**Kick-off: high-voltage digital servo for model helicopters and aircraft**

Makers of model helicopter kits, and the dealers who look after their customers, want a mid-size digital position servo that runs straight from a two-cell lithium pack. We plan 5,000 a year.

**Performance**
- Supply 4.8 to 8.4 V from the receiver, with the usual pulse command.
- Stall torque 2.06 N m at 8.4 V; travel 220 degrees; 60 degrees in 0.09 s or less, unloaded, at 8.4 V.
- A pushrod 17 mm from the output axis loads it with 120 N at stall and 40 N for minutes on end. A jammed linkage must not damage it.
- Free play at the output arm: 1 degree at most.

**What it fits**
- The body drops through a tray opening of 38 x 18 mm; the lead may bend to pass. Four fixing points on 43 x 7.6 mm take 4.2 mm rubber mounts.
- Room below the tray's top face is 25 mm, and above it 24 mm, output arm and its screw included.
- Customers keep their arms: 25-tooth servo spline, 5.9 mm, with an M3 screw.
- Lead about 300 mm long; three-way servo plug for 0.64 mm square pins at 2.54 mm. The lead must stand a pull of 8 N.

**Use**
- Up to 60 g complete.
- Still air up to 40 °C, dry weather, dust and constant vibration. Dust must stay out of the gears.
- A dealer should be able to change a stripped gear with hand tools.

**Money and shop**
- Works cost 50 euros or less. Tooling may cost 30,000 euros in all.
- We are a small precision machining and gear-cutting shop. Our finest hob is module 0.3, and hand fitting of single servos is not affordable.

# The design

**What the tray and the pushrod ask**

The opening sets the width, so it sets the largest gear and motor. The pushrod sets the output: 120 N at 17.15 mm is 2.06 N m, and 40 N is 0.69 N m.

A coreless motor 17 mm across gives 1.98 mN m per ampere. I cap it at 5.3 A, so 10.5 mN m. With 72% gear efficiency, the torque needs a ratio of at least 2.06 / (0.0105 × 0.72) = 272. The motor runs at 40,500 rpm on 8.4 V; 60 degrees in 0.09 s is 111 rpm, which allows 364 at most.

**Fitting the ratio and the motor into 18 mm**

| Choice | Option | Sized at the limits | Result |
|---|---|---|---|
| Stages | Three | An 18 mm body with 0.45 mm walls takes wheels of 55 teeth at module 0.3, or 41 at 0.4 for the loaded last mesh. With 8-tooth pinions: 55/8 × 55/8 × 41/8 = 242 | Below 272 |
| | Four | 43/8 × 41/11 × 43/9 × 34/11 = 296 | Chosen |
| Axes | In a row | Centres add up to 32.25 mm; with half a wheel and half a motor, 47.7 mm | Longer than 38 mm |
| | Folded back | Output to motor 16.65 mm | Chosen |
| Motor | Inside the walls | 17 + 2 × 0.8 = 18.6 mm; with 0.45 mm walls, 17.9 mm | Too wide, or no play in 18 mm |
| | Through side windows | Body 15 mm, motor 1 mm proud each side | Chosen |
| Motor type | Brushless | Six power transistors and rotor sensing | Dearer board |
| | Brushed | Four transistors | Chosen for cost |
| Case | Die-cast | Three dies, by my estimate the whole tooling budget, and the seats still need milling | Dropped |
| | Milled | No dies, more machine time | Chosen to save tooling |

At 296 : 1 the cap gives 0.0105 × 296 × 0.72 = 2.24 N m.

**Four meshes on three gear axes**

From the cable end, the output stands at 10.2 mm, a middle pin at 19.2, the second gear at 27.0 and the motor at 26.85. The first and third gears turn on the 2 mm pin. Pressed in, it would keep a dealer from the first gear, so it slides in its bushes, held in by motor and cover. As it bends, it bears on their inner edges, 9.1 mm apart. At stall the third gear, 6.4 mm long, puts 420 N on it: 420 × (9.1 / 4 − 6.4 / 8) = 620 N mm, or 790 MPa, and 860 at the cap. It should bear 900 for good, which a test must confirm.

The second gear sits almost above the motor, where the motor pinion comes up. A 5.4 mm tower on the deck covers that pinion, opens towards the first wheel, and holds a bush on top. The second wheel is a bell over the tower. Its pinion has a root of only 2.3 mm, so a 2 mm bore would leave only 0.15 mm of rim; it is solid, with a 1.5 mm journal at each end.

Tooth loads at stall grow from 8 to 27, 113 and 303 N, so the faces grow from 0.9 to 4.4 mm. The first three meshes use module 0.3, our finest, and the last 0.4. The worst flanks come to an estimated 2220 MPa at the rating and 2310 at the cap; 2400 dents them. Case-hardened steel is therefore needed, and so is the cap: without it, 7 A would flow.

**Holding the output**

The tooth force at stall is 303 / cos 20° = 322 N, about midway between the bearings: 160 N on each. The pushrod acts about 8.5 mm above the upper one and adds 120 × 22 / 13.45 = 196 N there, so it can see 360 N. A ball bearing of 6 x 10 x 2.5 is rated at only 220 N static, and one of 12 mm outside would cut away the stop posts, because the stop lug ends at radius 5.9. The upper bearing is therefore a bronze bush of 6 x 10 x 2.5. Less its lead-in, it carries 360 / (6 × 2.4) = 25 MPa. Its friction, 0.1 × 360 N × 3 mm = 0.11 N m, leaves 2.13 N m at stall. The lower, a ball bearing of 4 x 11 x 4, sees less than 250 N of its 350.

The lug meets two posts in the cover, 112 degrees each way, so that the commanded 110 end short of them. At stall torque the force is 2.06 N m / 5.4 mm = 380 N.

**Sensor, board and lead**

A 270-degree potentiometer under the deck reads the output directly, through a coupler with crush ribs. The board lies flat on shelves in the base, with the motor's tags soldered into it; an insulating pad lies below. Three thin wires go to the sensor. The lead's grommet is squeezed between base and middle case: its 0.9 mm walls go down to 0.65 over 3 mm.

**Materials and processes at 5,000 a year**

| Piece | Material | Process and what it asks |
|---|---|---|
| Gear cover, middle case, base | Aluminium 6061-T6 | Milled in two set-ups, anodised; bearing and bush seats of a piece share one set-up |
| Output gear | 16MnCr5 | Metal injection moulded, turned, hobbed, hardened, ground; lug inside the tooth roots; the spline, about module 0.22 and too fine for our hobs, has to come from the mould |
| First, second, third pinion | 16MnCr5 | Turned, hobbed right through, case-hardened; stub teeth carry the wheel |
| Second and third wheel | 16MnCr5 | Turned, broached, hobbed, case-hardened |
| First wheel, motor pinion | 42CrMo4, toughened | Turned, hobbed, the wheel also broached; no later hardening |
| Five bushes | Phosphor bronze | Turned, reamed |
| Coupler | Acetal | Injection moulded |
| Horn | PA6-GF30 | Injection moulded, 1° draft |
| Grommet | NBR | Moulded round a flat core |
| Insulating pad | Silicone | Die-cut sheet |
| Board | FR4 | Four layers, reflowed |

Wheels are separate from their pinions because a hob cannot run out against a wheel. Motor, potentiometer, ball bearing, hardened pin, screws and plug are bought.

**Assembly and gear changes**

1. Press the bushes and lower bearing into the deck. Slide the first gear under the tower.
2. Put the motor in from below and drop the pin through the first gear, down to the motor's face. Fix the motor with two screws from above, through the deck; drop in the second gear.
3. Lower the output and third gears side by side: the third wheel reaches under the output's collar.
4. Fit the cover, then sensor, board, grommet and base. Four M1.6 x 25 screws from below clamp all three layers, with thread locker.
5. Push on the horn. It stands 0.7 mm short of home until the user's M3 screw draws it down.

The output journals slide in their bearings, so the cover lifts off again.

**Against the brief**

| Target | Verdict |
|---|---|
| 2.06 N m | To be tested with the bush, whose friction is assumed: 2.13 by calculation, 2.24 without it, for 0.6 s at a time. Missed with the winding above about 110 °C, where 8.4 V no longer drives the 5.1 A needed; a 1.0 ohm motor would cure that |
| 220 degrees | Met: 110 each way on command, 2 degrees short of each stop |
| 0.09 s | To be tested with the start from rest; at steady speed 0.073, or 0.077 with the running current's voltage drop |
| 4.8 to 8.4 V, pulse command | To be tested |
| 120 N at stall, jammed linkage | Met at the upper bush by calculation: 25 MPa, where phosphor bronze yields above 200. Its wear, the middle pin and the gear flanks are to be tested. After 0.6 s the board drops to 1.6 A, but in a lasting jam 1.6² × 1.2 = 3.1 W still gives about 127 °C against 125, unless the cut-back at 85 °C beside the can comes first; with 1.0 ohm it would be about 109 |
| 40 N lasting, 40 °C | Holding met by calculation: 1.2 A, winding 83 °C. Moving steadily missed: with the bush's friction, 1.7² × 1.2 = 3.5 W at an estimated 20 K/W, with hot copper, gives about 144 °C against 125; the board cuts back. This needs a longer motor with the same torque per ampere and 1.0 ohm at most: 1.7² × 1.0 = 2.9 W gives about 121 °C, but 126 at 21 K/W, so the estimated 20 must first be measured |
| 1 degree free play | To be tested; estimate under 0.8, with the sliding pin |
| Opening, fixing points | Met: 35.8 x 17 mm over the motor, with the body tilted so that the lead's 5.8 mm rubber sleeve goes in first; 43 x 7.6 mm, 4.2 mm seats |
| 25 mm below, 24 above | Met: 21.4, or 24.4 with a motor 3 mm longer, and about 20.6 to the top of the arm's screw |
| Spline, plug | Met: 25 teeth on 5.9 mm, M3; three contacts at 2.54 mm |
| Lead | Length to be cut to 300 mm; 8 N pull to be tested, estimate 10 N |
| 60 g | To be weighed; a sum of the pieces gives about 50, and the lead adds about 4, a longer motor about 4 more |
| Dust, vibration | To be tested; the gear room is closed, the motor windows are not sealed |
| Gear change | Output, third and second gears come out with a screwdriver once the arm is off, and the first when its pin is drawn out with pliers; the coupler's grip after refitting, with its ribs already crushed, is to be tested. The motor pinion, pressed on its shaft, is sold on a spare motor, with two tags to unsolder |
| 50 euros, 30,000 tooling | Not costed: piece prices and moulds are to be added up before release. The brushed motor saves transistors; the milled case saves dies but costs machine time. No hand fitting is planned, but whether the tolerances leave the gears their 0.1 mm end float is to be worked out |

The case walls come down to 0.3 mm at the window edges and between the screw holes and the cooling grooves, 0.43 mm behind the motor and 0.45 mm beside the output wheel. They come from the narrow body, and trial pieces must show that they stand milling and clamping; if not, the grooves must become shallower, the windows wider and the body slightly larger.

**Still a hot motor**

The model below still has the short motor. That holds up its release; spare motors can follow.

design.py (build123d, millimetres) builds the pieces and their assembly, and ends with product, the parts list, where each made piece names the folder of its shop programs. Its other words: bodies: what moves as one, the first standing still; joins: how the copies of a body hold; joints: a tree, each at 0 in the pose drawn; stops: copies that meet at the end of a range; couples: gears, screws, belts and cables; cables: drawn only; order: each copy with the way it comes from, and how far; show: about six seconds of the product at work; stands: false if it is held, hung or bolted down; mounted: what a wall, door or bench holds; yearly: how many are made in a year; spec: the ratings, loads, sizes and flows of such a product; drives: what moves each axis; tools: tool points with their payload. Part 1 of 2:

FILE: design.py
"""Mid-size digital RC servo, 35.8 x 15 x 32: 2.06 N m, 220 degrees, 4.8 to 8.4 V.

x runs along the case from the cable end, z up from the underside. The case pieces, the output
gear and the grommet are drawn at their heights in the servo.
"""
from collections import namedtuple
from math import acos, atan2, cos, hypot, pi, radians, sin, sqrt, tan

from build123d import *


# Case
LENGTH, WIDTH, HEIGHT = 35.8, 15, 32
CORNER_R = 1.2
BASE_TOP, DECK_TOP = 3.8, 21.4  # the two seams
END_WALL, SIDE_WALL = 0.9, 0.8
LIP_PLAY = 0.03  # a side, between a locating lip and its wall
LEAD_IN, SMALL_CHAMFER = 0.3, 0.2  # at each mouth and spigot; where a wall or rim is too thin for that, and on what enters a mouth
SINK_ANGLE = 120  # the lead-in of gear and bush bores is shallow, so that it costs little bearing length
SCREW_INSET, SCREW_D, SCREW_HOLE, SCREW_CORE = 1.4, 1.6, 1.7, 1.25
SCREW_HEAD_D, SCREW_HEAD_H, SCREW_L = 2.8, 1.0, 25
SCREW_THREAD_DEPTH, SCREW_DRILL_DEPTH = 5.3, 6.0  # in the cover
POST, POST_R = 2.9, 0.6  # the cover's corner posts round the case screws
CORNERS = [(x, side * (WIDTH / 2 - SCREW_INSET)) for x in (SCREW_INSET, LENGTH - SCREW_INSET) for side in (-1, 1)]

# Gears: four stages, 43/8 x 41/11 x 43/9 x 34/11 = 296 : 1, in lithium grease with MoS2. Tips are turned down to keep a land.
# At stall their teeth carry 8, 27, 113 and 303 N. The two last, case-hardened, then see 2220 and 2160 MPa on the flanks
# (2400 dents them) and 1280 at the rated torque (1500 pits them)
Gear = namedtuple("Gear", "module count shift tip_d thinning")  # thinning: its share of the backlash
PRESSURE_ANGLE = 20
MOTOR_PINION, FIRST_WHEEL = Gear(0.3, 8, 0.6, 3.25, 0.02), Gear(0.3, 43, -0.6, 13.14, 0.02)  # would be module 0.2; 0.3 is the finest hob
FIRST_PINION, SECOND_WHEEL = Gear(0.3, 11, 0.6, 4.2, 0.02), Gear(0.3, 41, -0.6, 12.54, 0.02)
SECOND_PINION, THIRD_WHEEL = Gear(0.3, 9, 0.6, 3.55, 0.01), Gear(0.3, 43, -0.6, 13.14, 0.01)
THIRD_PINION, OUTPUT_WHEEL = Gear(0.4, 11, 0.55, 5.6, 0.01), Gear(0.4, 34, -0.55, 13.9, 0.01)
FIRST_SEAT_D, SECOND_SEAT_D, THIRD_SEAT_D = 3.7, 3.1, 4.7  # stub teeth, on which each wheel is pressed up to a shoulder
SEAT_GRIP, SEAT_RELIEF = 0.01, 0.03  # on the stub teeth's tips; clear of their root

# Axes
OUTPUT_X = 10.2
MIDDLE_X = OUTPUT_X + OUTPUT_WHEEL.module * (OUTPUT_WHEEL.count + THIRD_PINION.count) / 2
END_X = MIDDLE_X + THIRD_WHEEL.module * (THIRD_WHEEL.count + SECOND_PINION.count) / 2  # the second gear's
MOTOR_X = MIDDLE_X + FIRST_WHEEL.module * (FIRST_WHEEL.count + MOTOR_PINION.count) / 2
SWING = 112  # each way from neutral to a stop; the commanded travel, 110, ends short of it

# The middle pin, loose between motor and cover, carries the first and third gear: 420 N bend it to 790 MPa at stall, and it bears
# 900 for good. The second pinion is cut on its own shaft. The bushes are sized with a ball once they are pressed in
PIN_D, PIN_L, JOURNAL_D, JOURNAL_L = 2, 12.5, 1.5, 1.5
RUNNING_PLAY = 0.01  # of ground faces; with the bores and the teeth: under 0.8 degrees of backlash at the horn
FIRST_PLAY, THIRD_PLAY = 0.03, 0.02  # these bores are reamed before hardening, which closes them by 0.005 at most
BUSH_SEAT_D, BUSH_GRIP, BUSH_SEAT_L, BUSH_SHANK_L, FLANGE_D, FLANGE_T = 3, 0.02, 1.3, 1.25, 3.8, 0.3

# The gear stack, from the deck up
POCKET_FLOOR, CEILING, END_FLOAT, WHEEL_GAP = 20.1, 30.2, 0.1, 0.2
PINION_PROUD = 0.05  # beyond its wheel, so that only the pinion's end runs on a bush
FIRST_Z, FIRST_FACE, FIRST_PINION_L = POCKET_FLOOR + FLANGE_T, 0.9, 2.3
FIRST_SEAT_L = FIRST_FACE + PINION_PROUD
SECOND_Z, SECOND_FACE = FIRST_Z + FIRST_SEAT_L + WHEEL_GAP, 1.0
TOWER_D, TOWER_TOP, TOWER_BORE, TOWER_ROOF, TOWER_WINDOW_TOP = 5.4, 24.6, 3.6, 21.8, 21.6
BELL_D, BELL_BORE, BELL_H, BELL_CAP = 7.0, 5.8, 5.0, 1.5
SECOND_PINION_Z = TOWER_TOP + FLANGE_T
SECOND_PINION_L, SECOND_SEAT_L = CEILING - FLANGE_T - END_FLOAT - SECOND_PINION_Z, SECOND_Z + BELL_H - SECOND_PINION_Z
OUTPUT_Z, OUTPUT_FACE = FIRST_Z + FIRST_PINION_L, 4.4
THIRD_Z, THIRD_FACE, THIRD_HUB_L, THIRD_RECESS_D = OUTPUT_Z + OUTPUT_FACE + WHEEL_GAP, 2.3, 1.75, 9
THIRD_SEAT_L = THIRD_HUB_L + PINION_PROUD
THIRD_PINION_L = THIRD_Z + THIRD_SEAT_L - OUTPUT_Z
COVER_FLANGE_T = CEILING - END_FLOAT - OUTPUT_Z - THIRD_PINION_L  # that bush reaches into the third wheel's recess: 1.7 of pin, 70 MPa at stall
MOTOR_PINION_Z, MOTOR_PINION_L, MOTOR_PINION_GRIP = 19.9, 1.6, 0.01  # its rim, 0.5 of tough steel, stretches so far without splitting
WHEEL_ROOM_R, OUTPUT_ROOM_R, FIRST_SLIDE = 6.7, 7.05, 1.7  # the first gear slides this far under the tower

# Output gear and its bearings (bore, outside, width). Stall torque puts 160 N on each bearing, and with it 120 N on the horn 250 N on the lower.
LOWER_BEARING, UPPER_BEARING = (4, 11, 4), (6, 10, 2.5)  # 694, static rating 350 N; a bronze bush, 25 MPa under 360 N
LOWER_BEARING_Z, UPPER_BEARING_Z = POCKET_FLOOR - LOWER_BEARING[2], 30.3
BEARING_GRIP = 0.01  # N7 seats
LOWER_SEAT_D, UPPER_SEAT_D = LOWER_BEARING[1] - BEARING_GRIP, UPPER_BEARING[1] - BEARING_GRIP
# g6 journals, so that the cover lifts off; its screws can't preload the bearings
LOWER_JOURNAL_D, UPPER_JOURNAL_D = LOWER_BEARING[0] - RUNNING_PLAY, UPPER_BEARING[0] - RUNNING_PLAY
NECK_D, NECK_R, COLLAR_D, COLLAR_T, COLLAR_TOP = 4.6, 0.3, 6.8, 0.4, UPPER_BEARING_Z - END_FLOAT
HOLLOW_D, HOLLOW_H, HOLLOW_TAPER = 9.6, 2.4, 0.1  # cored out under the wheel
TANG_T, TANG_H, TANG_D = 1.6, 1.2, 3.4
TANG_Z = LOWER_BEARING_Z - END_FLOAT - TANG_H
SPLINE_TEETH, SPLINE_D, SPLINE_ROOT_D = 25, 5.9, 5.35  # the 25T servo spline
SPLINE_LAND, SPLINE_Z, SPLINE_TOP, SPLINE_CHAMFER = 0.12, 33.0, 38.3, 0.35
HORN_SCREW_D, HORN_SCREW_CORE, HORN_THREAD_DEPTH, HORN_DRILL_DEPTH = 3, 2.5, 5.5, 6.5  # M3 for the horn screw
STOP_RADIUS, STOP_W, STOP_TOP = 5.9, 1.6, 30.0  # an upright lug on the wheel, clear of the hob: 380 N on a post at stall torque

# Cover
TOP_CHAMFER, END_ROUND = 1.0, 2.5
BOSS_D, BOSS_H, BOSS_CHAMFER, BOSS_HOLE = 11.8, 1.5, 0.5, 6.2
BOSS_RELIEF_D, BOSS_RELIEF_H = 8.6, 0.2  # holds grease above the upper bush
LUG_L, LUG_T, LUG_R = 6.5, 2.5, 1.4
MOUNT_PITCH, MOUNT_HOLE, MOUNT_SLOT = (43, 7.6), 4.2, 2.8
GEAR_ROOM_R, STOP_POST_Z, TRACK_R, TRACK_CORNER_R = 1.3, 27.35, 6.9, 1.05

# Middle case
GROOVES, GROOVE_W, GROOVE_DEPTH, GROOVE_PITCH, GROOVE_Z = 6, 1.2, 0.25, 2.65, 5.25
GROOVE_GAP, GROOVE_CUTTER_R = 10.8, 3  # left plain about the window; radius of the run-out
GROOVE_END_GAP = 4.0  # left plain where the motor seat thins the far wall
WINDOW_W, WINDOW_BOTTOM = 9.1, 3.3
LIP_H, LIP_L = 0.9, 1.4
NOSE_ROOM_D, NOSE_ROOM_H = 5.1, 0.9
BAY_END, BAY_TOP, BAY_R = 17.5, 12.8, 1.6  # the room of board and sensor
LEDGE_X, LEDGE_L, LEDGE_W = 18.95, 2.8, 1.1  # two ledges locate the base and hold the board down
LEDGE_Y = WIDTH / 2 - SIDE_WALL - LIP_PLAY - LEDGE_W / 2
PEG_D, PEG_H, PEG_PLAY = 1.0, 0.7, 0.1  # a peg on each ledge locates the board by a notch
COUPLER_ROOM_D = 8  # clear of the lower bearing's inner ring

# Base
FLOOR_T, STEP, STEP_H, STEP_R = 0.6, 3.3, 1.0, 1.6
TRAY_INSET, TRAY_R = 4.0, 1.05
SHELF_W, SHELF_PLAY = 0.7, 0.05  # a shelf along each wall carries the board's edges

# Motor: coreless, 17 across, so that it stands proud of both windows
MOTOR_D, MOTOR_PLAY, MOTOR_FACE, CAN_L, CAP_L = 17, 0.04, 18.8, 14.6, 0.7
MOTOR_EDGE_R = 0.4  # the can's drawn edge, which leads it into its seat
MOTOR_NOSE_D, MOTOR_NOSE_H, MOTOR_SHAFT_D, MOTOR_END_D = 5, 0.8, 1.5, 1  # the pinion is pressed up to the shaft's step
MOTOR_SCREW_Y, MOTOR_SCREW_Z, MOTOR_TAG_Y, MOTOR_TAG_L = 4.5, 20.0, 4.0, 1.8
SMALL_SCREW_HOLE, SMALL_SCREW_SINK = 1.8, 3.4

# Potentiometer and coupler
POT_D, POT_H, POT_EAR_T, POT_EAR_D, POT_SPIGOT_H = 10, 3.6, 1.2, 3.4, 0.4
POT_EARS = [(5.3, 4.1), (-5.3, -4.1)]
POT_THREAD_DEPTH, POT_DRILL_DEPTH = 3.5, 4.2
POT_SHAFT_D, POT_SHAFT_FLAT, POT_SHAFT_L = 2, 1.5, 1.2
POT_TAG_Y, POT_TAG_PITCH, POT_TAG_L = 2.5, 1.8, 1.4
COUPLER_D, COUPLER_Z, COUPLER_H, COUPLER_SLOT_H, COUPLER_PLAY = 5.2, BAY_TOP + 0.5, 2.5, 1.25, 0.1
RIB_D, RIB_GRIP, SLOT_RIB_PITCH, FLAT_RIB_PITCH = 0.5, 0.04, 2.4, 1.0  # crush ribs take up the play on tang and shaft

# Board and pad
BOARD_X, BOARD_L, BOARD_W, BOARD_T, BOARD_R, BOARD_Z = LENGTH / 2, 27.3, 12.8, 0.8, 1.0, 2.2
MOTOR_TAG_D, MOTOR_TAG_HOLE = 1.0, 1.3
LEAD_NOTCH_X, LEAD_NOTCH_W, NOTCH_R = 6.1, 5.8, 0.5  # the lead rises through this notch to its pads
LEAD_PAD_X, LEAD_PAD_L, LEAD_PAD_PITCH = 8.0, 2.8, 2.0
POT_PAD_X, POT_PAD_Y, POT_PAD_PITCH = 11.7, 4.8, 1.5
PAD_W, PAD_T = 11.6, 0.5
SENSOR_WIRE_D, LOOP_Y = 0.5, -3

# Grommet and lead
CORE_D, LEAD_Z = 1.5, 3.0
GROMMET_L, GROMMET_TIP, GROMMET_ROOT = 5.8, (6.1, 3.1), (6.4, 3.5)
GROMMET_FLANGE, GROMMET_FLANGE_T = (7.0, 4.1), 1.6
GROMMET_EDGE_R = 0.3
GROMMET_NECK, GROMMET_BEAD, GROMMET_BEAD_T = (6.1, 3.3), (4.8, 4.1), 0.7
CLAMP_L, GROMMET_NOTCH = 3.0, (6.6, 2.8)  # squeezes the neck's two walls by 28% over that length, which holds the lead against 10 N

# Horn: four arms, pushed on the 25T spline by finger. In a model, its screw draws it home on the whole depth of its socket; that isn't fitted yet
HORN_TOP, HORN_T, HORN_R, HORN_TIP_R, HORN_WAIST, HORN_FILLET = 41.1, 2.0, 20, 2.8, 4.8, 1.6
HUB_D, HUB_Z, RING_H = 8.4, 35.5, 0.3
HORN_HOLE, HORN_FIRST_HOLE, HORN_HOLE_PITCH, HORN_HOLES = 1.6, 7.7, 3.15, 4
DISH_D, DISH_FLOOR_D, DISH_DEPTH, HORN_BORE = 6.9, 5.8, 0.8, 3.4  # the floor seats an M3 pan head, ISO 7045, 5.6 across
SOCKET_DEPTH, HORN_GRIP, DRAFT, HUB_FILLET = 3.5, 0.04, 1, 0.5

# Plug: JR servo plug, three contacts at 2.54 for pins of 0.64
PLUG_L, PLUG_W, PLUG_T, PLUG_PITCH, PLUG_CAVITY, PLUG_NOSE = 14, 7.9, 2.6, 2.54, 1.7, 1.0

UP = (Align.CENTER, Align.CENTER, Align.MIN)
DOWN = (Align.CENTER, Align.CENTER, Align.MAX)


def level(z):
    return Plane.XY.offset(z)


def polar(radius, angle):
    return radius * cos(angle), radius * sin(angle)


def root_d(gear):
    return gear.module * (gear.count - 2.5 + 2 * gear.shift)


def teeth(gear, outside=None, inside=None):
    """The outline of an involute spur gear, with a tooth on +x; inside the base circle the flanks are radial."""
    angle, step = radians(PRESSURE_ANGLE), 2 * pi / gear.count
    tip, root, base = (outside or gear.tip_d) / 2, (inside or root_d(gear)) / 2, gear.module * gear.count / 2 * cos(angle)
    foot = (pi / 2 + 2 * gear.shift * tan(angle) - gear.thinning / gear.module) / gear.count + tan(angle) - angle
    rolls = [tan(acos(base / tip)) * sqrt(k / 4) for k in range(5)]
    flank = [(base * hypot(1, roll), foot - roll + atan2(roll, 1)) for roll in rolls]
    land = flank[-1][1]
    edges = []
    for k in range(gear.count):
        at = lambda radius, turn: Vector(polar(radius, k * step + turn))
        for side in (-1, 1):
            edges += [Edge.make_line(at(root, side * foot), at(base, side * foot)), Edge.make_spline([at(r, side * a) for r, a in flank])]
        edges += [Edge.make_three_point_arc(at(tip, -land), at(tip, 0), at(tip, land)),
                  Edge.make_three_point_arc(at(root, foot), at(root, step / 2), at(root, step - foot))]
    with BuildSketch() as outline:
        add(Face(Wire(edges)))
    return outline.sketch


def toothed_seat(pinion, seat_d):
    """A wheel's broached hole: centred on the tips of its pinion's stub teeth, and driven by their flanks."""
    return teeth(pinion, seat_d - SEAT_GRIP, root_d(pinion) + 2 * SEAT_RELIEF)


def spline(oversize=0):
    """The 25T servo spline: straight flanks, a land at tip and root."""
    tip, root, step = (SPLINE_D + oversize) / 2, (SPLINE_ROOT_D + oversize) / 2, 2 * pi / SPLINE_TEETH
    land = SPLINE_LAND / SPLINE_D
    tooth = [(tip, -land), (tip, land), (root, step / 2 - land), (root, step / 2 + land)]
    with BuildSketch() as outline:
        Polygon(*[polar(r, k * step + a) for k in range(SPLINE_TEETH) for r, a in tooth], align=None)
    return outline.sketch


def plan(inset=0):
    """The case seen from above."""
    with BuildSketch() as outline:
        with Locations((LENGTH / 2, 0)):
            RectangleRounded(LENGTH - 2 * inset, WIDTH - 2 * inset, CORNER_R - inset)
    return outline.sketch


def gear_room():
    """The room inside the cover's walls, which leaves a post in each corner."""
    with BuildSketch() as outline:
        with Locations((LENGTH / 2, 0)):
            Rectangle(LENGTH - 2 * END_WALL, WIDTH - 2 * POST)
            Rectangle(LENGTH - 2 * POST, WIDTH - 2 * SIDE_WALL)
        at_post = lambda v: abs(abs(v.Y) - (WIDTH / 2 - POST)) + abs(abs(v.X - LENGTH / 2) - (LENGTH / 2 - POST)) < 0.01
        fillet([v for v in outline.vertices() if not at_post(v)], GEAR_ROOM_R)
        fillet([v for v in outline.vertices() if at_post(v)], POST_R)
    return outline.sketch


def bay():
    with BuildSketch() as outline:
        with Locations(((CLAMP_L + BAY_END) / 2, 0)):
            RectangleRounded(BAY_END - CLAMP_L, WIDTH - 2 * SIDE_WALL, BAY_R)
    return outline.sketch


def tray(shelf=0):
    """The room in the base, between its corner posts, from the lead's clamp to the far wall."""
    with BuildSketch() as outline:
        with Locations((LENGTH / 2, 0)):
            RectangleRounded(LENGTH - 2 * TRAY_INSET, WIDTH - 2 * (SIDE_WALL + shelf), TRAY_R)
        with Locations(((CLAMP_L + LENGTH - END_WALL) / 2, 0)):
            RectangleRounded(LENGTH - END_WALL - CLAMP_L, WIDTH - 2 * TRAY_INSET, TRAY_R)
    return outline.sketch


def upper_gear_room():
    """Above the output wheel: the room of the third wheel and the second pinion."""
    with BuildSketch() as outline:
        add(gear_room())
        with Locations((MIDDLE_X, 0)):
            Rectangle(LENGTH, WIDTH, align=(Align.MAX, Align.CENTER), mode=Mode.SUBTRACT)
            Circle(WHEEL_ROOM_R)
    return outline.sketch


def stop_lug():
    with BuildSketch() as outline:
        Circle(STOP_RADIUS)
        Rectangle(2 * STOP_RADIUS, STOP_W, align=(Align.MAX, Align.CENTER), mode=Mode.INTERSECT)
    return outline.sketch


def stop_track():
    """The stop lug's way. Its two flat ends, outside the bearing's bore, are the stop posts."""
    half = radians(180 - SWING)
    apex = OUTPUT_X + STOP_W / 2 / sin(half)
    along, across = polar(2 * TRACK_R, half)
    with BuildSketch() as outline:
        with Locations((OUTPUT_X, 0)):
            Circle(TRACK_R)
        Polygon((apex, 0), (apex + along, -across), (apex + 2 * TRACK_R, 0), (apex + along, across), align=None, mode=Mode.SUBTRACT)
        fillet(outline.vertices().group_by(Axis.X)[-1], TRACK_CORNER_R)
    return outline.sketch


def lug_plan():
    with BuildSketch() as outline:
        with Locations((LENGTH / 2, 0)):
            RectangleRounded(LENGTH + 2 * LUG_L, WIDTH, LUG_R)
            with GridLocations(*MOUNT_PITCH, 2, 2):
                Circle(MOUNT_HOLE / 2, mode=Mode.SUBTRACT)
            with GridLocations(MOUNT_PITCH[0] + LUG_L, MOUNT_PITCH[1], 2, 2):
                Rectangle(LUG_L, MOUNT_SLOT, mode=Mode.SUBTRACT)
    return outline.sketch


def motor_seat():
    """The motor's round seat, which opens into a window on each side."""
    with BuildSketch() as outline:
        with Locations((MOTOR_X, 0)):
            Circle((MOTOR_D + MOTOR_PLAY) / 2)
            Rectangle(WINDOW_W, MOTOR_D + 5)
    return outline.sketch


def first_pocket():
    with BuildSketch() as outline:
        SlotCenterPoint((MIDDLE_X - FIRST_SLIDE / 2, 0), (MIDDLE_X, 0), 2 * WHEEL_ROOM_R)
        with Locations((OUTPUT_X, 0)):
            Circle(LOWER_BEARING[1] / 2 + 1)
    return outline.sketch


def lip_plan():
    """The outline between the cover's corner posts; its two ends stand on the deck as lips."""
    with BuildSketch() as outline:
        with Locations((LENGTH / 2, 0)):
            RectangleRounded(LENGTH - 2 * (END_WALL + LIP_PLAY), WIDTH - 2 * (POST + LIP_PLAY), GEAR_ROOM_R)
    return outline.sketch


def between_lips():
    with BuildSketch() as outline:
        with Locations((LENGTH / 2, 0)):
            Rectangle(LENGTH - 2 * (END_WALL + LIP_L), WIDTH)
    return outline.sketch


def ledges():
    with BuildSketch() as outline:
        with Locations((LEDGE_X, -LEDGE_Y), (LEDGE_X, LEDGE_Y)):
            RectangleRounded(LEDGE_L, LEDGE_W, 0.3)
    return outline.sketch


# Where the grooves reach their full depth: before and behind the window, and on the far end
GROOVE_RUN_OUT = sqrt(GROOVE_DEPTH * (2 * GROOVE_CUTTER_R - GROOVE_DEPTH))
GROOVE_X = [MOTOR_X + way * (GROOVE_GAP / 2 + GROOVE_RUN_OUT) for way in (-1, 1)]
GROOVE_Y = GROOVE_END_GAP / 2 + GROOVE_RUN_OUT


def groove():
    """What one cooling groove takes out of the walls."""
    reach = GROOVE_CUTTER_R - GROOVE_DEPTH
    with BuildSketch() as outline:
        add(plan(-1))
        add(plan(GROOVE_DEPTH), mode=Mode.SUBTRACT)
        with Locations((MOTOR_X, 0)):
            Rectangle(GROOVE_X[1] - GROOVE_X[0], 2 * WIDTH, mode=Mode.SUBTRACT)
        with Locations((LENGTH, 0)):
            Rectangle(4, 2 * GROOVE_Y, mode=Mode.SUBTRACT)
        for side in (-1, 1):
            with Locations(*[(x, side * (WIDTH / 2 + reach)) for x in GROOVE_X], (LENGTH + reach, side * GROOVE_Y)):
                Circle(GROOVE_CUTTER_R)
    return outline.sketch


def screw_steps():
    """The four corners of the base that are stepped for the screw heads."""
    with BuildSketch() as outline:
        with Locations((LENGTH / 2, 0)):
            with GridLocations(LENGTH, WIDTH, 2, 2):
                RectangleRounded(2 * STEP, 2 * STEP, STEP_R)
    return outline.sketch


def seat(d, depth, lead_in=LEAD_IN):
    """A round seat with a chamfered mouth at z = 0, as a body to cut with; it reaches down."""
    with BuildPart() as body:
        with BuildSketch(Plane.XZ):
            Polygon((0, 0), (0, -depth), (d / 2, -depth), (d / 2, -lead_in), (d / 2 + lead_in, 0), align=None)
        revolve(axis=Axis.Z)
    return body.part


def sink_depth(d):
    return d / 2 / tan(radians(SINK_ANGLE / 2))


def sink(d):
    """A shallow countersink, d across at z = 0, as a body to cut with; it reaches down."""
    with BuildPart() as body:
        Cone(0, d / 2, sink_depth(d), align=DOWN)
    return body.part


def make_gear_cover():
    fade_x, fade_z = LENGTH + TOP_CHAMFER - END_ROUND, HEIGHT - END_ROUND
    with BuildPart() as cover:
        with BuildSketch(level(DECK_TOP)):
            add(plan())
        extrude(amount=HEIGHT - DECK_TOP)
        # the top is chamfered at the cable end and along the sides
        with BuildSketch(level(HEIGHT - TOP_CHAMFER)):
            with Locations((LENGTH, 0)):
                RectangleRounded(2 * LENGTH, WIDTH, CORNER_R)
        bevel = extrude(amount=TOP_CHAMFER, taper=45, mode=Mode.PRIVATE)
        with Locations((LENGTH / 2, 0, HEIGHT)):
            rim = Box(LENGTH + 2, WIDTH + 2, TOP_CHAMFER, align=DOWN, mode=Mode.PRIVATE)
        add(rim - bevel, mode=Mode.SUBTRACT)
        # the far edge is rounded, and the side chamfers die out round it
        with BuildSketch(Plane.XZ):
            with Locations((LENGTH - END_ROUND, HEIGHT - END_ROUND)):
                Rectangle(2 * END_ROUND, 2 * END_ROUND, align=Align.MIN)
                Circle(END_ROUND, mode=Mode.SUBTRACT)
        extrude(amount=WIDTH, both=True, mode=Mode.SUBTRACT)
        with BuildSketch(level(fade_z)):
            for side in (-1, 1):
                inner, outer = side * (WIDTH / 2 - TOP_CHAMFER - 0.5), side * (WIDTH / 2 + 0.2)
                Polygon(*[(LENGTH + TOP_CHAMFER + 0.5, inner), (LENGTH + TOP_CHAMFER + 0.5, outer), (LENGTH - 0.2, outer)][::side], align=None)
        revolve(axis=Axis((fade_x, 0, fade_z), (0, -1, 0)), revolution_arc=90, mode=Mode.SUBTRACT)
        with BuildSketch(level(DECK_TOP)):
            add(lug_plan())
        extrude(amount=LUG_T)
        with Locations((OUTPUT_X, 0, HEIGHT)):
            Cylinder(BOSS_D / 2, BOSS_H, align=UP)
        chamfer(cover.edges().group_by(Axis.Z)[-1], BOSS_CHAMFER)
        # inside: gear room, stop posts, bearing seat, bush seats
        with BuildSketch(level(DECK_TOP)):
            add(gear_room())
            with Locations((OUTPUT_X, 0)):
                Circle(OUTPUT_ROOM_R)
        extrude(amount=STOP_POST_Z - DECK_TOP, mode=Mode.SUBTRACT)
        with BuildSketch(level(STOP_POST_Z)):
            add(upper_gear_room())
        extrude(amount=CEILING - STOP_POST_Z, mode=Mode.SUBTRACT)
        with BuildSketch(level(STOP_POST_Z)):
            add(stop_track())
        extrude(amount=UPPER_BEARING_Z - STOP_POST_Z, mode=Mode.SUBTRACT)
        seat_top = UPPER_BEARING_Z + UPPER_BEARING[2]
        with Locations(Location((OUTPUT_X, 0, STOP_POST_Z), (180, 0, 0))):
            add(seat(UPPER_SEAT_D, seat_top - STOP_POST_Z), mode=Mode.SUBTRACT)
        with Locations((OUTPUT_X, 0, seat_top)):
            Cylinder(BOSS_RELIEF_D / 2, BOSS_RELIEF_H, align=UP, mode=Mode.SUBTRACT)
            Cylinder(BOSS_HOLE / 2, BOSS_H + 1, align=UP, mode=Mode.SUBTRACT)
        with Locations(*[Location((x, 0, CEILING), (180, 0, 0)) for x in (MIDDLE_X, END_X)]):
            add(seat(BUSH_SEAT_D, BUSH_SEAT_L), mode=Mode.SUBTRACT)
        with Locations(*[(x, y, DECK_TOP) for x, y in CORNERS]):
            Cylinder(SCREW_D / 2, SCREW_THREAD_DEPTH, align=UP, mode=Mode.SUBTRACT)
            Cylinder(SCREW_CORE / 2, SCREW_DRILL_DEPTH, align=UP, mode=Mode.SUBTRACT)
    return cover.part


def make_middle_case():
    with BuildPart() as middle:
        with BuildSketch(level(BASE_TOP)):
            add(plan())
        extrude(amount=DECK_TOP - BASE_TOP)
        with BuildSketch(*[level(GROOVE_Z + k * GROOVE_PITCH) for k in range(GROOVES)]):
            add(groove())
        extrude(amount=GROOVE_W, mode=Mode.SUBTRACT)
        with BuildSketch(level(BASE_TOP)):
            add(motor_seat())
        extrude(amount=MOTOR_FACE - BASE_TOP, mode=Mode.SUBTRACT)
        with Locations(Location((MOTOR_X, 0, BASE_TOP), (180, 0, 0))):
            add(seat(MOTOR_D + MOTOR_PLAY, LEAD_IN, SMALL_CHAMFER), mode=Mode.SUBTRACT)
        with Locations((0, 0, LEAD_Z)):
            Box(2 * CLAMP_L + 1, *GROMMET_NOTCH, mode=Mode.SUBTRACT)
        # the deck: lips, the tower over the motor pinion, the first wheel's pocket, seats
        with BuildSketch(level(DECK_TOP)):
            add(lip_plan())
        extrude(amount=LIP_H)
        chamfer(middle.edges().group_by(Axis.Z)[-1], LEAD_IN)
        with BuildSketch(level(DECK_TOP)):
            add(between_lips())
        extrude(amount=LIP_H, mode=Mode.SUBTRACT)
        with BuildSketch(level(POCKET_FLOOR)):
            add(first_pocket())
        extrude(amount=DECK_TOP - POCKET_FLOOR, mode=Mode.SUBTRACT)
        with Locations((END_X, 0, DECK_TOP)):
            Cylinder(TOWER_D / 2, TOWER_TOP - DECK_TOP, align=UP)
        with Locations((MIDDLE_X, 0, POCKET_FLOOR)):
            Cylinder(WHEEL_ROOM_R, TOWER_WINDOW_TOP - POCKET_FLOOR, align=UP, mode=Mode.SUBTRACT)
            add(seat(BUSH_SEAT_D, BUSH_SEAT_L + 0.2), mode=Mode.SUBTRACT)
        with Locations((END_X, 0, TOWER_TOP)):
            add(seat(BUSH_SEAT_D, BUSH_SEAT_L), mode=Mode.SUBTRACT)
        with Locations((OUTPUT_X, 0, POCKET_FLOOR)):
            add(seat(LOWER_SEAT_D, POCKET_FLOOR - LOWER_BEARING_Z), mode=Mode.SUBTRACT)
            Cylinder(COUPLER_ROOM_D / 2, POCKET_FLOOR - BAY_TOP, align=DOWN, mode=Mode.SUBTRACT)
        with Locations((MOTOR_X, 0, MOTOR_FACE)):
            Cylinder(NOSE_ROOM_D / 2, NOSE_ROOM_H, align=UP, mode=Mode.SUBTRACT)
            Cylinder(TOWER_BORE / 2, TOWER_ROOF - MOTOR_FACE, align=UP, mode=Mode.SUBTRACT)
        with Locations(*[(MOTOR_X, side * MOTOR_SCREW_Y, DECK_TOP) for side in (-1, 1)]):
            CounterBoreHole(SMALL_SCREW_HOLE / 2, SMALL_SCREW_SINK / 2, DECK_TOP - MOTOR_SCREW_Z, DECK_TOP - MOTOR_FACE)
        # underneath: the bay, the sensor's screw holes, the ledges with their pegs
        with BuildSketch(level(BASE_TOP)):
            add(bay())
        extrude(amount=BAY_TOP - BASE_TOP, mode=Mode.SUBTRACT)
        with Locations(*[(OUTPUT_X + x, y, BAY_TOP) for x, y in POT_EARS]):
            Cylinder(SCREW_D / 2, POT_THREAD_DEPTH, align=UP, mode=Mode.SUBTRACT)
            Cylinder(SCREW_CORE / 2, POT_DRILL_DEPTH, align=UP, mode=Mode.SUBTRACT)
        with BuildSketch(level(BASE_TOP)):
            add(ledges())
        extrude(amount=BOARD_Z + BOARD_T - BASE_TOP)
        with Locations(*[(LEDGE_X, side * LEDGE_Y, BOARD_Z + BOARD_T) for side in (-1, 1)]):
            Cylinder(PEG_D / 2, PEG_H, align=DOWN)
        chamfer(middle.edges().group_by(Axis.Z)[0], LEAD_IN)
        with Locations(*[(x, y, BASE_TOP) for x, y in CORNERS]):
            Cylinder(SCREW_HOLE / 2, DECK_TOP - BASE_TOP, align=UP, mode=Mode.SUBTRACT)
    return middle.part


def make_base():
    with BuildPart() as base:
        extrude(plan(), amount=BASE_TOP)
        extrude(screw_steps(), amount=STEP_H, mode=Mode.SUBTRACT)
        # the tray, its lead-in and the board's shelves
        with BuildSketch(level(BOARD_Z - SHELF_PLAY)):
            add(tray())
        extrude(amount=BASE_TOP, mode=Mode.SUBTRACT)
        chamfer(base.faces().sort_by(Axis.Z)[-1].inner_wires().edges(), LEAD_IN)
        with BuildSketch(level(FLOOR_T)):
            add(tray(SHELF_W))
        extrude(amount=BASE_TOP, mode=Mode.SUBTRACT)
        with BuildSketch(level(WINDOW_BOTTOM)):
            add(motor_seat())
        extrude(amount=BASE_TOP, mode=Mode.SUBTRACT)
        with Locations((0, 0, LEAD_Z)):
            Box(2 * CLAMP_L + 1, *GROMMET_NOTCH, mode=Mode.SUBTRACT)
        with Locations(*CORNERS):
            Hole(SCREW_HOLE / 2)
    return base.part


def output_profile():
    """Radius and height of the output gear's round outline, from the tang up to the spline."""
    lower, upper = LOWER_JOURNAL_D / 2, UPPER_JOURNAL_D / 2
    wheel_top, collar = OUTPUT_Z + OUTPUT_FACE, COLLAR_TOP - COLLAR_T
    neck, rim = NECK_D / 2, OUTPUT_WHEEL.tip_d / 2
    return [(TANG_D / 2, TANG_Z), (TANG_D / 2, TANG_Z + TANG_H), (lower, TANG_Z + TANG_H + LEAD_IN), (lower, POCKET_FLOOR), (neck, POCKET_FLOOR),
            (neck, OUTPUT_Z + HOLLOW_H), (HOLLOW_D / 2 - HOLLOW_TAPER, OUTPUT_Z + HOLLOW_H), (HOLLOW_D / 2, OUTPUT_Z),
            (rim, OUTPUT_Z), (rim, wheel_top), (neck, wheel_top), (neck, collar), (COLLAR_D / 2, collar),
            (COLLAR_D / 2, COLLAR_TOP), (upper, COLLAR_TOP), (upper, SPLINE_Z - 0.05), (SPLINE_D / 2, SPLINE_Z)]


def neck_roots(outline):
    return [v for v in outline.vertices() if abs(v.X - NECK_D / 2) < 0.01 and v.Y > OUTPUT_Z]


def make_output_gear():
    with BuildPart() as gear:
        with BuildSketch(Plane.XZ) as outline:
            Polygon((0, TANG_Z), *output_profile(), (0, SPLINE_Z), align=None)
            fillet(neck_roots(outline), NECK_R)
        revolve(axis=Axis.Z)
        with BuildSketch(level(OUTPUT_Z)):
            Circle(OUTPUT_WHEEL.tip_d)
            add(teeth(OUTPUT_WHEEL, OUTPUT_WHEEL.tip_d - 0.002), mode=Mode.SUBTRACT)
        extrude(amount=OUTPUT_FACE, mode=Mode.SUBTRACT)
        with BuildSketch(level(SPLINE_Z)):
            add(spline())
        extrude(amount=SPLINE_TOP - SPLINE_Z)
        with BuildSketch(Plane.XZ):
            edge = SPLINE_D / 2 - SPLINE_CHAMFER
            Polygon((edge, SPLINE_TOP), (edge + 1, SPLINE_TOP - 1), (edge + 1, SPLINE_TOP), align=None)
        revolve(axis=Axis.Z, mode=Mode.SUBTRACT)
        with Locations((0, 0, SPLINE_TOP)):
            add(seat(HORN_SCREW_D, HORN_THREAD_DEPTH), mode=Mode.SUBTRACT)
            Cylinder(HORN_SCREW_CORE / 2, HORN_DRILL_DEPTH, align=DOWN, mode=Mode.SUBTRACT)
        # the tang that turns the sensor, and the stop lug
        with BuildSketch(level(TANG_Z)):
            Rectangle(2 * TANG_D, 2 * TANG_D)
            Rectangle(2 * TANG_D, TANG_T, mode=Mode.SUBTRACT)
        extrude(amount=TANG_H, mode=Mode.SUBTRACT)
        with BuildSketch(level(OUTPUT_Z + OUTPUT_FACE)):
            add(stop_lug())
        extrude(amount=STOP_TOP - OUTPUT_Z - OUTPUT_FACE)
    return gear.part


def stub(gear, seat_d, seat_l, lead_in=LEAD_IN):
    """Diameter and distance from a pinion's end, where its teeth are turned down to the stubs that carry its wheel."""
    return [(seat_d - 2 * lead_in, 0), (seat_d, lead_in), (seat_d, seat_l), (gear.tip_d, seat_l)]


def pointed(gear, length, lead_in=SMALL_CHAMFER):
    """The same for the far end, chamfered to find its mate's teeth."""
    return [(gear.tip_d, length - lead_in), (gear.tip_d - 2 * lead_in, length)]


def pinion(gear, outline, bore=0, lead_in=LEAD_IN):
    """A pinion, turned to an outline of (diameter, height) and hobbed right through."""
    length = max(z for _, z in outline)
    with BuildPart() as part:
        extrude(teeth(gear, gear.tip_d + 0.02), amount=length)
        with BuildSketch(Plane.XZ):
            Polygon((0, outline[0][1]), *[(d / 2, z) for d, z in outline], (0, outline[-1][1]), align=None)
        revolve(axis=Axis.Z, mode=Mode.INTERSECT)
        if bore:
            Hole(bore / 2)
            with Locations(Location((0, 0, length)), Location((0, 0, 0), (180, 0, 0))):
                add(sink(bore + 2 * lead_in), mode=Mode.SUBTRACT)
    return part.part


MOTOR_PINION_OUTLINE = [(MOTOR_PINION.tip_d, 0), *pointed(MOTOR_PINION, MOTOR_PINION_L)]
FIRST_OUTLINE = stub(FIRST_PINION, FIRST_SEAT_D, FIRST_SEAT_L, SMALL_CHAMFER) + pointed(FIRST_PINION, FIRST_PINION_L)
SECOND_OUTLINE = stub(SECOND_PINION, SECOND_SEAT_D, SECOND_SEAT_L) + pointed(SECOND_PINION, SECOND_PINION_L)
THIRD_OUTLINE = [(d, THIRD_PINION_L - z) for d, z in stub(THIRD_PINION, THIRD_SEAT_D, THIRD_SEAT_L)] + [(THIRD_PINION.tip_d, 0)]


def make_motor_pinion():
    return pinion(MOTOR_PINION, MOTOR_PINION_OUTLINE, MOTOR_END_D - MOTOR_PINION_GRIP)


def make_first_pinion():  # its thin rim is stressed to 450 MPa at stall
    return pinion(FIRST_PINION, FIRST_OUTLINE, PIN_D + FIRST_PLAY, SMALL_CHAMFER)


def make_second_pinion():  # solid, with a journal at each end
    with BuildPart() as shaft:
        with Locations((0, 0, -JOURNAL_L)):
            Cylinder(JOURNAL_D / 2, SECOND_PINION_L + 2 * JOURNAL_L, align=UP)
        chamfer(shaft.edges().filter_by(GeomType.CIRCLE), SMALL_CHAMFER)
        add(pinion(SECOND_PINION, SECOND_OUTLINE))
    return shaft.part


def make_third_pinion():
    return pinion(THIRD_PINION, THIRD_OUTLINE, PIN_D + THIRD_PLAY)


def make_first_wheel():
    with BuildPart() as wheel:
        extrude(teeth(FIRST_WHEEL), amount=FIRST_FACE)
        extrude(toothed_seat(FIRST_PINION, FIRST_SEAT_D), amount=FIRST_FACE, mode=Mode.SUBTRACT)
        with Locations((0, 0, FIRST_FACE)):
            add(sink(FIRST_SEAT_D), mode=Mode.SUBTRACT)
    return wheel.part


def make_second_wheel():  # a bell over the tower
    with BuildPart() as wheel:
        extrude(teeth(SECOND_WHEEL), amount=SECOND_FACE)
        Cylinder(BELL_D / 2, BELL_H, align=UP)
        Cylinder(BELL_BORE / 2, BELL_H - BELL_CAP, align=UP, mode=Mode.SUBTRACT)
        extrude(toothed_seat(SECOND_PINION, SECOND_SEAT_D), amount=BELL_H, mode=Mode.SUBTRACT)
        with Locations((0, 0, BELL_H)):
            add(sink(SECOND_SEAT_D), mode=Mode.SUBTRACT)
    return wheel.part


def make_third_wheel():
    with BuildPart() as wheel:
        extrude(teeth(THIRD_WHEEL), amount=THIRD_FACE)
        with Locations((0, 0, THIRD_HUB_L)):
            Cylinder(THIRD_RECESS_D / 2, THIRD_FACE, align=UP, mode=Mode.SUBTRACT)
        extrude(toothed_seat(THIRD_PINION, THIRD_SEAT_D), amount=THIRD_FACE, mode=Mode.SUBTRACT)
        with Locations(Rotation(180, 0, 0)):
            add(sink(THIRD_SEAT_D), mode=Mode.SUBTRACT)
    return wheel.part


def bush(bore, flange_t):  # the flange stands on z = 0
    with BuildPart() as part:
        Cylinder(FLANGE_D / 2, flange_t, align=UP)
        Cylinder((BUSH_SEAT_D + BUSH_GRIP) / 2, BUSH_SHANK_L, align=DOWN)
        chamfer(part.edges().group_by(Axis.Z)[0], SMALL_CHAMFER)
        Hole(bore / 2)
        with Locations((0, 0, flange_t)):
            add(sink(bore + 2 * LEAD_IN), mode=Mode.SUBTRACT)
    return part.part


DECK_BUSH, COVER_BUSH, JOURNAL_BUSH = (PIN_D + RUNNING_PLAY, FLANGE_T), (PIN_D + RUNNING_PLAY, COVER_FLANGE_T), (JOURNAL_D + RUNNING_PLAY, FLANGE_T)


def make_deck_bush():
    return bush(*DECK_BUSH)


def make_cover_bush():
    return bush(*COVER_BUSH)


def make_journal_bush():
    return bush(*JOURNAL_BUSH)


def make_upper_bush():  # z = 0 is the lower face, where the output's journal enters
    bore, outside, width = UPPER_BEARING
    with BuildPart() as part:
        Cylinder(outside / 2, width, align=UP)
        chamfer(part.edges().group_by(Axis.Z)[-1], SMALL_CHAMFER)
        Hole(bore / 2)
        with Locations(Rotation(180, 0, 0)):
            add(sink(bore + 2 * SMALL_CHAMFER), mode=Mode.SUBTRACT)
    return part.part


def flatted(d, across):
    """A round with one flat."""
    with BuildSketch() as outline:
        Circle(d / 2)
        with Locations((across - d / 2, 0)):
            Rectangle(d, d, align=(Align.MIN, Align.CENTER), mode=Mode.SUBTRACT)
    return outline.sketch


def coupler_bore():
    rib = RIB_D / 2 - RIB_GRIP
    with BuildSketch() as outline:
        add(flatted(POT_SHAFT_D + COUPLER_PLAY, POT_SHAFT_FLAT + COUPLER_PLAY))
        on_flat = [(POT_SHAFT_FLAT - POT_SHAFT_D / 2 + rib, side * FLAT_RIB_PITCH / 2) for side in (-1, 1)]
        with Locations(*on_flat, (-POT_SHAFT_D / 2 - rib, 0)):
            Circle(RIB_D / 2, mode=Mode.SUBTRACT)
    return outline.sketch


def make_sensor_coupler():
    slot = (TANG_T + COUPLER_PLAY) / 2
    with BuildPart() as coupler:
        Cylinder(COUPLER_D / 2, COUPLER_H, align=UP)
        with BuildSketch(level(COUPLER_H)):
            Rectangle(2 * COUPLER_D, 2 * slot)
            with GridLocations(SLOT_RIB_PITCH, TANG_T + RIB_D - 2 * RIB_GRIP, 2, 2):
                Circle(RIB_D / 2, mode=Mode.SUBTRACT)
        extrude(amount=-COUPLER_SLOT_H, mode=Mode.SUBTRACT)
        with BuildSketch(Plane.YZ):  # the tang's lead-in
            Polygon((0, COUPLER_H - slot - LEAD_IN), (slot + LEAD_IN, COUPLER_H), (-slot - LEAD_IN, COUPLER_H), align=None)
        extrude(amount=COUPLER_D, both=True, mode=Mode.SUBTRACT)
        extrude(coupler_bore(), amount=COUPLER_H - COUPLER_SLOT_H, mode=Mode.SUBTRACT)
    return coupler.part


def make_horn():  # z = 0 is the hub's lower face
    top, tip = HORN_TOP - HUB_Z, HORN_R - HORN_TIP_R
    slope = atan2(HORN_WAIST, tip - HORN_WAIST) - (pi / 2 - acos(HORN_TIP_R / hypot(HORN_WAIST, tip - HORN_WAIST)))
    touch = (tip + HORN_TIP_R * sin(slope), HORN_TIP_R * cos(slope))
    with BuildPart() as horn:
        with BuildSketch(level(top - HORN_T)) as star:
            with BuildLine():
                for k in range(4):
                    turned = lambda x, y: Vector(x, y).rotate(Axis.Z, 90 * k)
                    Line(turned(HORN_WAIST, -HORN_WAIST), turned(touch[0], -touch[1]))
                    ThreePointArc(turned(touch[0], -touch[1]), turned(HORN_R, 0), turned(*touch))
                    Line(turned(*touch), turned(HORN_WAIST, HORN_WAIST))
            make_face()
            fillet(star.vertices().sort_by_distance((0, 0, 0))[:4], HORN_FILLET)
        extrude(amount=HORN_T, taper=DRAFT)
        with BuildSketch(level(top - HORN_T)):
            Circle(HUB_D / 2)
        extrude(amount=HORN_T - top, taper=DRAFT)
        fillet(horn.faces().filter_by(Plane.XY).sort_by(Axis.Z)[1].inner_wires().edges(), HUB_FILLET)
        with BuildSketch(Plane.XZ):  # a round bead about the screw's dish
            with BuildLine():
                bead = ThreePointArc((DISH_D / 2, top), ((DISH_D + HUB_D) / 4, top + RING_H), (HUB_D / 2, top))
                Line(bead @ 1, bead @ 0)
            make_face()
        revolve(axis=Axis.Z)
        with Locations((0, 0, top)):
            Cone(DISH_FLOOR_D / 2, DISH_D / 2, DISH_DEPTH, align=DOWN, mode=Mode.SUBTRACT)
        extrude(spline(-HORN_GRIP), amount=SOCKET_DEPTH, mode=Mode.SUBTRACT)
        Cone(SPLINE_D / 2, SPLINE_D / 2 - LEAD_IN - 0.1, LEAD_IN + 0.1, align=UP, mode=Mode.SUBTRACT)
        Hole(HORN_BORE / 2)
        for k in range(HORN_HOLES):
            with PolarLocations(HORN_FIRST_HOLE + k * HORN_HOLE_PITCH, 4):
                Hole(HORN_HOLE / 2)
    return horn.part


def lead_slot():
    with BuildSketch(Plane.YZ) as outline:
        with Locations((0, LEAD_Z)):
            SlotOverall(3 * CORE_D, CORE_D)
    return outline.sketch


def grommet_body():
    across = lambda x: Plane.YZ.offset(x).shift_origin((x, 0, LEAD_Z))
    with BuildPart() as grommet:
        for x, size in ((-GROMMET_L, GROMMET_TIP), (-GROMMET_FLANGE_T, GROMMET_ROOT)):
            with BuildSketch(across(x)):
                RectangleRounded(*size, 0.4)
        loft()
        fillet(grommet.edges().group_by(Axis.X)[0], GROMMET_EDGE_R)
        with BuildSketch(across(0)):
            RectangleRounded(*GROMMET_FLANGE, 0.5)
        flange = extrude(amount=-GROMMET_FLANGE_T, mode=Mode.PRIVATE)
        add(flange.fillet(GROMMET_EDGE_R, flange.edges().group_by(Axis.X)[0]))
        with BuildSketch(across(0)):
            Rectangle(*GROMMET_NECK)
        extrude(amount=CLAMP_L)
        with BuildSketch(across(CLAMP_L)):
            Rectangle(*GROMMET_BEAD)
            Rectangle(*GROMMET_NECK)
        extrude(amount=GROMMET_BEAD_T)
    return grommet.part


def make_grommet():
    with BuildPart() as grommet:
        add(grommet_body())
        extrude(lead_slot(), amount=GROMMET_L, both=True, mode=Mode.SUBTRACT)
    return grommet.part


def board_outline():
    with BuildSketch() as outline:
        with Locations((BOARD_X, 0)):
            RectangleRounded(BOARD_L, BOARD_W, BOARD_R)
        RectangleRounded(2 * LEAD_NOTCH_X, LEAD_NOTCH_W, NOTCH_R, mode=Mode.SUBTRACT)
        for side in (-1, 1):
            SlotCenterPoint((LEDGE_X, side * WIDTH / 2), (LEDGE_X, side * LEDGE_Y), PEG_D + PEG_PLAY, mode=Mode.SUBTRACT)
    return outline.sketch


def make_board():
    with BuildPart() as board:
        with BuildSketch():
            add(board_outline())
            with Locations((MOTOR_X, -MOTOR_TAG_Y), (MOTOR_X, MOTOR_TAG_Y)):
                Circle(MOTOR_TAG_HOLE / 2, mode=Mode.SUBTRACT)
        extrude(amount=BOARD_T)
    return board.part


def make_insulating_pad():
    with BuildPart() as pad:
        with BuildSketch():
            RectangleRounded(BOARD_L, PAD_W, BOARD_R)
        extrude(amount=PAD_T)
    return pad.part


# Bought pieces

def make_motor_can():  # z = 0 is the face that bears on the deck
    with BuildPart() as can:
        Cylinder(MOTOR_D / 2, CAN_L, align=DOWN)
        fillet(can.edges().group_by(Axis.Z)[-1], MOTOR_EDGE_R)
        Cylinder(MOTOR_NOSE_D / 2, MOTOR_NOSE_H, align=UP)
        with Locations((0, 0, -CAN_L)):
            with PolarLocations(MOTOR_D / 2, 4, 22):  # stakes that hold the end cap
                Box(0.5, 0.9, 1.2, align=UP, mode=Mode.SUBTRACT)
        with Locations((0, -MOTOR_SCREW_Y, 0), (0, MOTOR_SCREW_Y, 0)):
            Cylinder(SCREW_D / 2, 2.5, align=DOWN, mode=Mode.SUBTRACT)
        Hole(MOTOR_SHAFT_D / 2 + 0.02)
    return can.part


def make_motor_end_cap():
    with BuildPart() as cap:
        Cylinder(MOTOR_D / 2, CAP_L, align=DOWN)
        with Locations((0, -MOTOR_TAG_Y, -CAP_L), (0, MOTOR_TAG_Y, -CAP_L)):
            Cylinder(MOTOR_TAG_D / 2, MOTOR_TAG_L, align=DOWN)
    return cap.part


def make_motor_rotor():
    step = MOTOR_PINION_Z - MOTOR_FACE
    with BuildPart() as rotor:
        with Locations((0, 0, step)):
            Cylinder(MOTOR_SHAFT_D / 2, step + CAN_L - 0.05, align=DOWN)
            Cylinder(MOTOR_END_D / 2, MOTOR_PINION_L, align=UP)
        chamfer(rotor.edges().group_by(Axis.Z)[-1], 0.1)
    return rotor.part


def make_potentiometer():  # z = 0 is the face that bears on the deck
    with BuildPart() as pot:
        Cylinder(POT_D / 2, POT_H, align=DOWN)
        with BuildSketch():
            SlotCenterPoint((0, 0), POT_EARS[0], POT_EAR_D)
            with Locations(*POT_EARS):
                Circle(SMALL_SCREW_HOLE / 2, mode=Mode.SUBTRACT)
        extrude(amount=-POT_EAR_T)
        Cylinder(COUPLER_ROOM_D / 2 - LIP_PLAY, POT_SPIGOT_H, align=UP)
        chamfer(pot.edges().group_by(Axis.Z)[-1], SMALL_CHAMFER)
        with Locations((0, POT_TAG_Y, -POT_H)):
            with GridLocations(POT_TAG_PITCH, 0, 3, 1):
                Box(0.8, 0.3, POT_TAG_L, align=DOWN)
        with Locations((0, 0, POT_SPIGOT_H)):
            Cylinder(1.52, POT_H - 0.2, align=DOWN, mode=Mode.SUBTRACT)
    return pot.part


def make_potentiometer_shaft():
    shoulder = COUPLER_Z - BAY_TOP
    with BuildPart() as shaft:
        with Locations((0, 0, shoulder)):
            Cylinder(1.5, POT_H - 0.15, align=DOWN)
        with BuildSketch(level(shoulder)):
            add(flatted(POT_SHAFT_D, POT_SHAFT_FLAT))
        extrude(amount=POT_SHAFT_L)
        chamfer(shaft.edges().group_by(Axis.Z)[-1], SMALL_CHAMFER)
    return shaft.part


def bearing_ring(bearing, outer):
    bore, outside, width = bearing
    race = (bore + outside) / 2
    small, large = (race + 0.02, outside) if outer else (bore, race - 0.02)
    with BuildPart() as ring:
        Cylinder(large / 2, width, align=UP)
        Hole(small / 2)
        # shields and cage lie below the rings' faces
        with BuildSketch(Plane.XY, level(width - 0.15)):
            Circle(outside / 2 - 0.4)
            Circle(bore / 2 + 0.4, mode=Mode.SUBTRACT)
        extrude(amount=0.15, mode=Mode.SUBTRACT)
    return ring.part


def make_middle_pin():
    with BuildPart() as pin:
        Cylinder(PIN_D / 2, PIN_L, align=UP)
        chamfer(pin.edges().filter_by(GeomType.CIRCLE), SMALL_CHAMFER)
    return pin.part


def pan_head_screw(length, head_d=3.2, head_h=1.3):
    with BuildPart() as screw:
        Cylinder(head_d / 2, head_h, align=UP)
        fillet(screw.edges().group_by(Axis.Z)[-1], 0.6 * head_h)
        Cylinder(SCREW_D / 2, length, align=DOWN)
        chamfer(screw.edges().group_by(Axis.Z)[0], 0.2)
        with BuildSketch(level(head_h)):
            Rectangle(1.6, 0.4)
            Rectangle(0.4, 1.6)
        extrude(amount=-0.7 * head_h, mode=Mode.SUBTRACT)
    return screw.part


def make_plug_housing():  # the lead enters at z = 0; the latches face -y
    with BuildPart() as housing:
        Box(PLUG_W, PLUG_T, PLUG_L, align=UP)
        chamfer(housing.edges().filter_by(Axis.Z).group_by(Axis.Y)[-1], 0.6)  # the two bevels that key it
        with GridLocations(PLUG_PITCH, 0, 3, 1):
            Box(PLUG_CAVITY, PLUG_CAVITY, PLUG_L - PLUG_NOSE, align=UP, mode=Mode.SUBTRACT)
            Box(0.9, 0.9, PLUG_L, align=UP, mode=Mode.SUBTRACT)
        with BuildSketch(Plane.XZ.offset(PLUG_CAVITY / 2)):
            with GridLocations(PLUG_PITCH, 0, 3, 1):
                with Locations((0, 6.5)):
                    Rectangle(PLUG_CAVITY, 6)
                with Locations((0, 5.3)):
                    Rectangle(PLUG_CAVITY - 0.5, 3.6, mode=Mode.SUBTRACT)  # the latch
        extrude(amount=PLUG_T, mode=Mode.SUBTRACT)
    return housing.part


def make_plug_contact():
    with BuildPart() as contact:
        with Locations((0, 0, 1)):
            Box(PLUG_CAVITY, PLUG_CAVITY, PLUG_L - PLUG_NOSE - 1, align=UP)
            Cylinder(CORE_D / 2, 3, align=UP, mode=Mode.SUBTRACT)  # crimp barrel
        with Locations((0, 0, PLUG_L - PLUG_NOSE)):
            Box(0.64, 0.64, 6, align=DOWN, mode=Mode.SUBTRACT)
    return contact.part

def meshing(angle, gear, mate, toward):
    """The turn at which mate has a gap for gear's tooth; gear is turned by angle, and mate lies in the direction toward."""
    return (toward + 180 + (toward - angle) * gear.count / mate.count - 180 / mate.count) % (360 / mate.count)


THIRD_TURN = meshing(0, OUTPUT_WHEEL, THIRD_PINION, 0)
SECOND_TURN = meshing(THIRD_TURN, THIRD_WHEEL, SECOND_PINION, 0)
FIRST_TURN = meshing(SECOND_TURN, SECOND_WHEEL, FIRST_PINION, 180)
MOTOR_TURN = meshing(FIRST_TURN, FIRST_WHEEL, MOTOR_PINION, 0)

HANK = Location((3.5, -28, 0), (0, 0, -64))
WRAP_R, WRAP_Z, WRAPS = 4.3, 5.05, (10.9, 5.6, 0.8)
PLUG_AXIS = Vector(-4, 5.5, 7)
PLUG = HANK * Plane((0.4, -0.5, 13.4), x_dir=Vector(5, 4, 0).cross(PLUG_AXIS), z_dir=PLUG_AXIS).location


def lead_way():
    """Stations of the flat lead outside the grommet: the red core's place, and the side on which the orange core lies."""
    upright, leaning, left = (0, 0, 1), (0, -0.65, 0.75), (-1, 0, 0)
    out_and_back = [((-28.7, 1.5, 3.3), (0.7, -0.1, 0.7)), ((-26, -1.4, 3.5), (0, -0.3, 1)), ((-21, -3.2, 3.2), leaning), ((-15.5, -3.8, 2.9), leaning),
                    ((-9.5, -2.7, 2.9), leaning), ((-2.5, 0.2, 3.7), (0, -0.3, 1)), ((4, 0.8, 3.9), upright), ((12, 0.8, 3.9), upright),
                    ((21.5, 0.8, 3.8), upright), ((29, 0.9, 3), upright), ((35, 0, 2.5), upright), ((40, -3, 2.3), upright),
                    ((42, -7.3, 2.5), upright), ((41.3, -11.4, 2.7), upright), ((38.2, -13.4, 2.8), upright), ((34, -11.6, 2.9), upright),
                    ((28.3, -7.5, 3.3), upright), ((21.5, -2.3, 3.7), upright), ((15, -0.8, 3.9), upright), ((6, -0.8, 3.9), upright)]
    hitch = [((0.8, -0.9, 4.3), (0, -0.2, 1)), ((-2.5, -0.5, 7), (0, -0.9, 0.4)), ((-3.4, -0.6, 10.5), (0, -1, 0)), ((-3, -1.5, 14), (0.2, -0.9, -0.3)),
             ((-0.3, -2.9, 18.1), (0.5, -0.5, -0.7)), ((2.8, -1.8, 20.2), (0.5, -0.4, -0.8)), ((4.4, 1.2, 19), (0.7, -0.6, -0.3)),
             ((3.6, 2.6, 15.5), (0.7, -0.7, 0)), ((1.8, 1.8, 11), (0.5, -0.9, 0)), ((2.8, 0.3, 7.5), (0, -1, 0)), ((7, 0, 6.9), (0, -1, 0))]
    wraps = [((12, 0, 6.9), (0, -1, 0)), ((15, 0.8, 7.3), (-0.4, -0.6, 0.7)), ((17, 2.8, 5.8), (-0.9, 0.3, 0.3)), ((17, 2.6, 2.3), left), ((17, -0.5, 0.75), left),
             ((18.2, -3.6, 3.2), left), ((19.3, -3, 7), left), ((19.5, 0.5, 8.7), left), ((18.2, 4.2, 6.8), left), ((15, 4.3, 2.4), left)]
    for x, then in zip(WRAPS, (*WRAPS[1:], None)):
        turn = [(x, 0), (x, 60), (x, 120)] + ([(x - 0.4, 180), ((2 * x + then) / 3, 240), ((x + 2 * then) / 3, 300)] if then else [])
        wraps += [((along, -WRAP_R * sin(radians(a)), WRAP_Z - WRAP_R * cos(radians(a))), left) for along, a in turn]
    wraps.append(((1, -2.4, 10.8), (-0.8, 0.4, -0.4)))
    return [((HANK * Pos(*at)).position, Vector(side).rotate(Axis.Z, HANK.orientation.Z).normalized()) for at, side in out_and_back + hitch + wraps]


def lead_core(side):
    """One core of the lead from its pad to its contact: side is -1 for brown, 0 for red, 1 for orange."""
    pad_z = BOARD_Z + BOARD_T + CORE_D / 2
    points = [Vector(LEAD_PAD_X + way * LEAD_PAD_L / 4, -side * LEAD_PAD_PITCH, pad_z) for way in (1, -1)]
    points += [Vector(x, -side * CORE_D, LEAD_Z) for x in (CLAMP_L + GROMMET_BEAD_T, -GROMMET_FLANGE_T, -GROMMET_L)]
    points += [at + across * side * CORE_D for at, across in lead_way()]
    points += [(PLUG * Pos(-side * PLUG_PITCH, 0, z)).position for z in (0, 3)]
    ways = [(b - a).normalized() for a, b in zip(points, points[1:])]
    ways = [ways[0], *[(a + b).normalized() for a, b in zip(ways, ways[1:])], ways[-1]]
    ways[:5], ways[-2] = [Vector(-1, 0, 0)] * 5, ways[-1]
    return [["case", list(point), list(way)] for point, way in zip(points, ways)]


def sensor_wire(k):
    """From its tag to its pad, in a loop that lets the board be folded out for soldering."""
    x, tag, low = OUTPUT_X + k * POT_TAG_PITCH, BAY_TOP - POT_H - POT_TAG_L, BOARD_Z + BOARD_T + SENSOR_WIRE_D / 2
    loop_x, bend = POT_PAD_X + k * POT_PAD_PITCH, (tag - low) / 3
    stations = [((x, POT_TAG_Y, tag), (0, 0, -1)), (((x + loop_x) / 2, POT_TAG_Y - bend, tag - bend), (0.4, -1, 0)),
                ((loop_x, LOOP_Y, tag - bend), (0, -1, 0)), ((loop_x, LOOP_Y - bend, low + bend), (0, 0, -1)), ((loop_x, LOOP_Y, low), (0, 1, 0)),
                ((loop_x, POT_PAD_Y, low), (0, 1, 0))]
    return [["case", list(point), list(way)] for point, way in stations]


if __name__ == "__main__":
    journal_bush, case_screw = make_journal_bush(), pan_head_screw(SCREW_L, SCREW_HEAD_D, SCREW_HEAD_H)
    motor_screw, sensor_screw, contact = pan_head_screw(3), pan_head_screw(4), make_plug_contact()
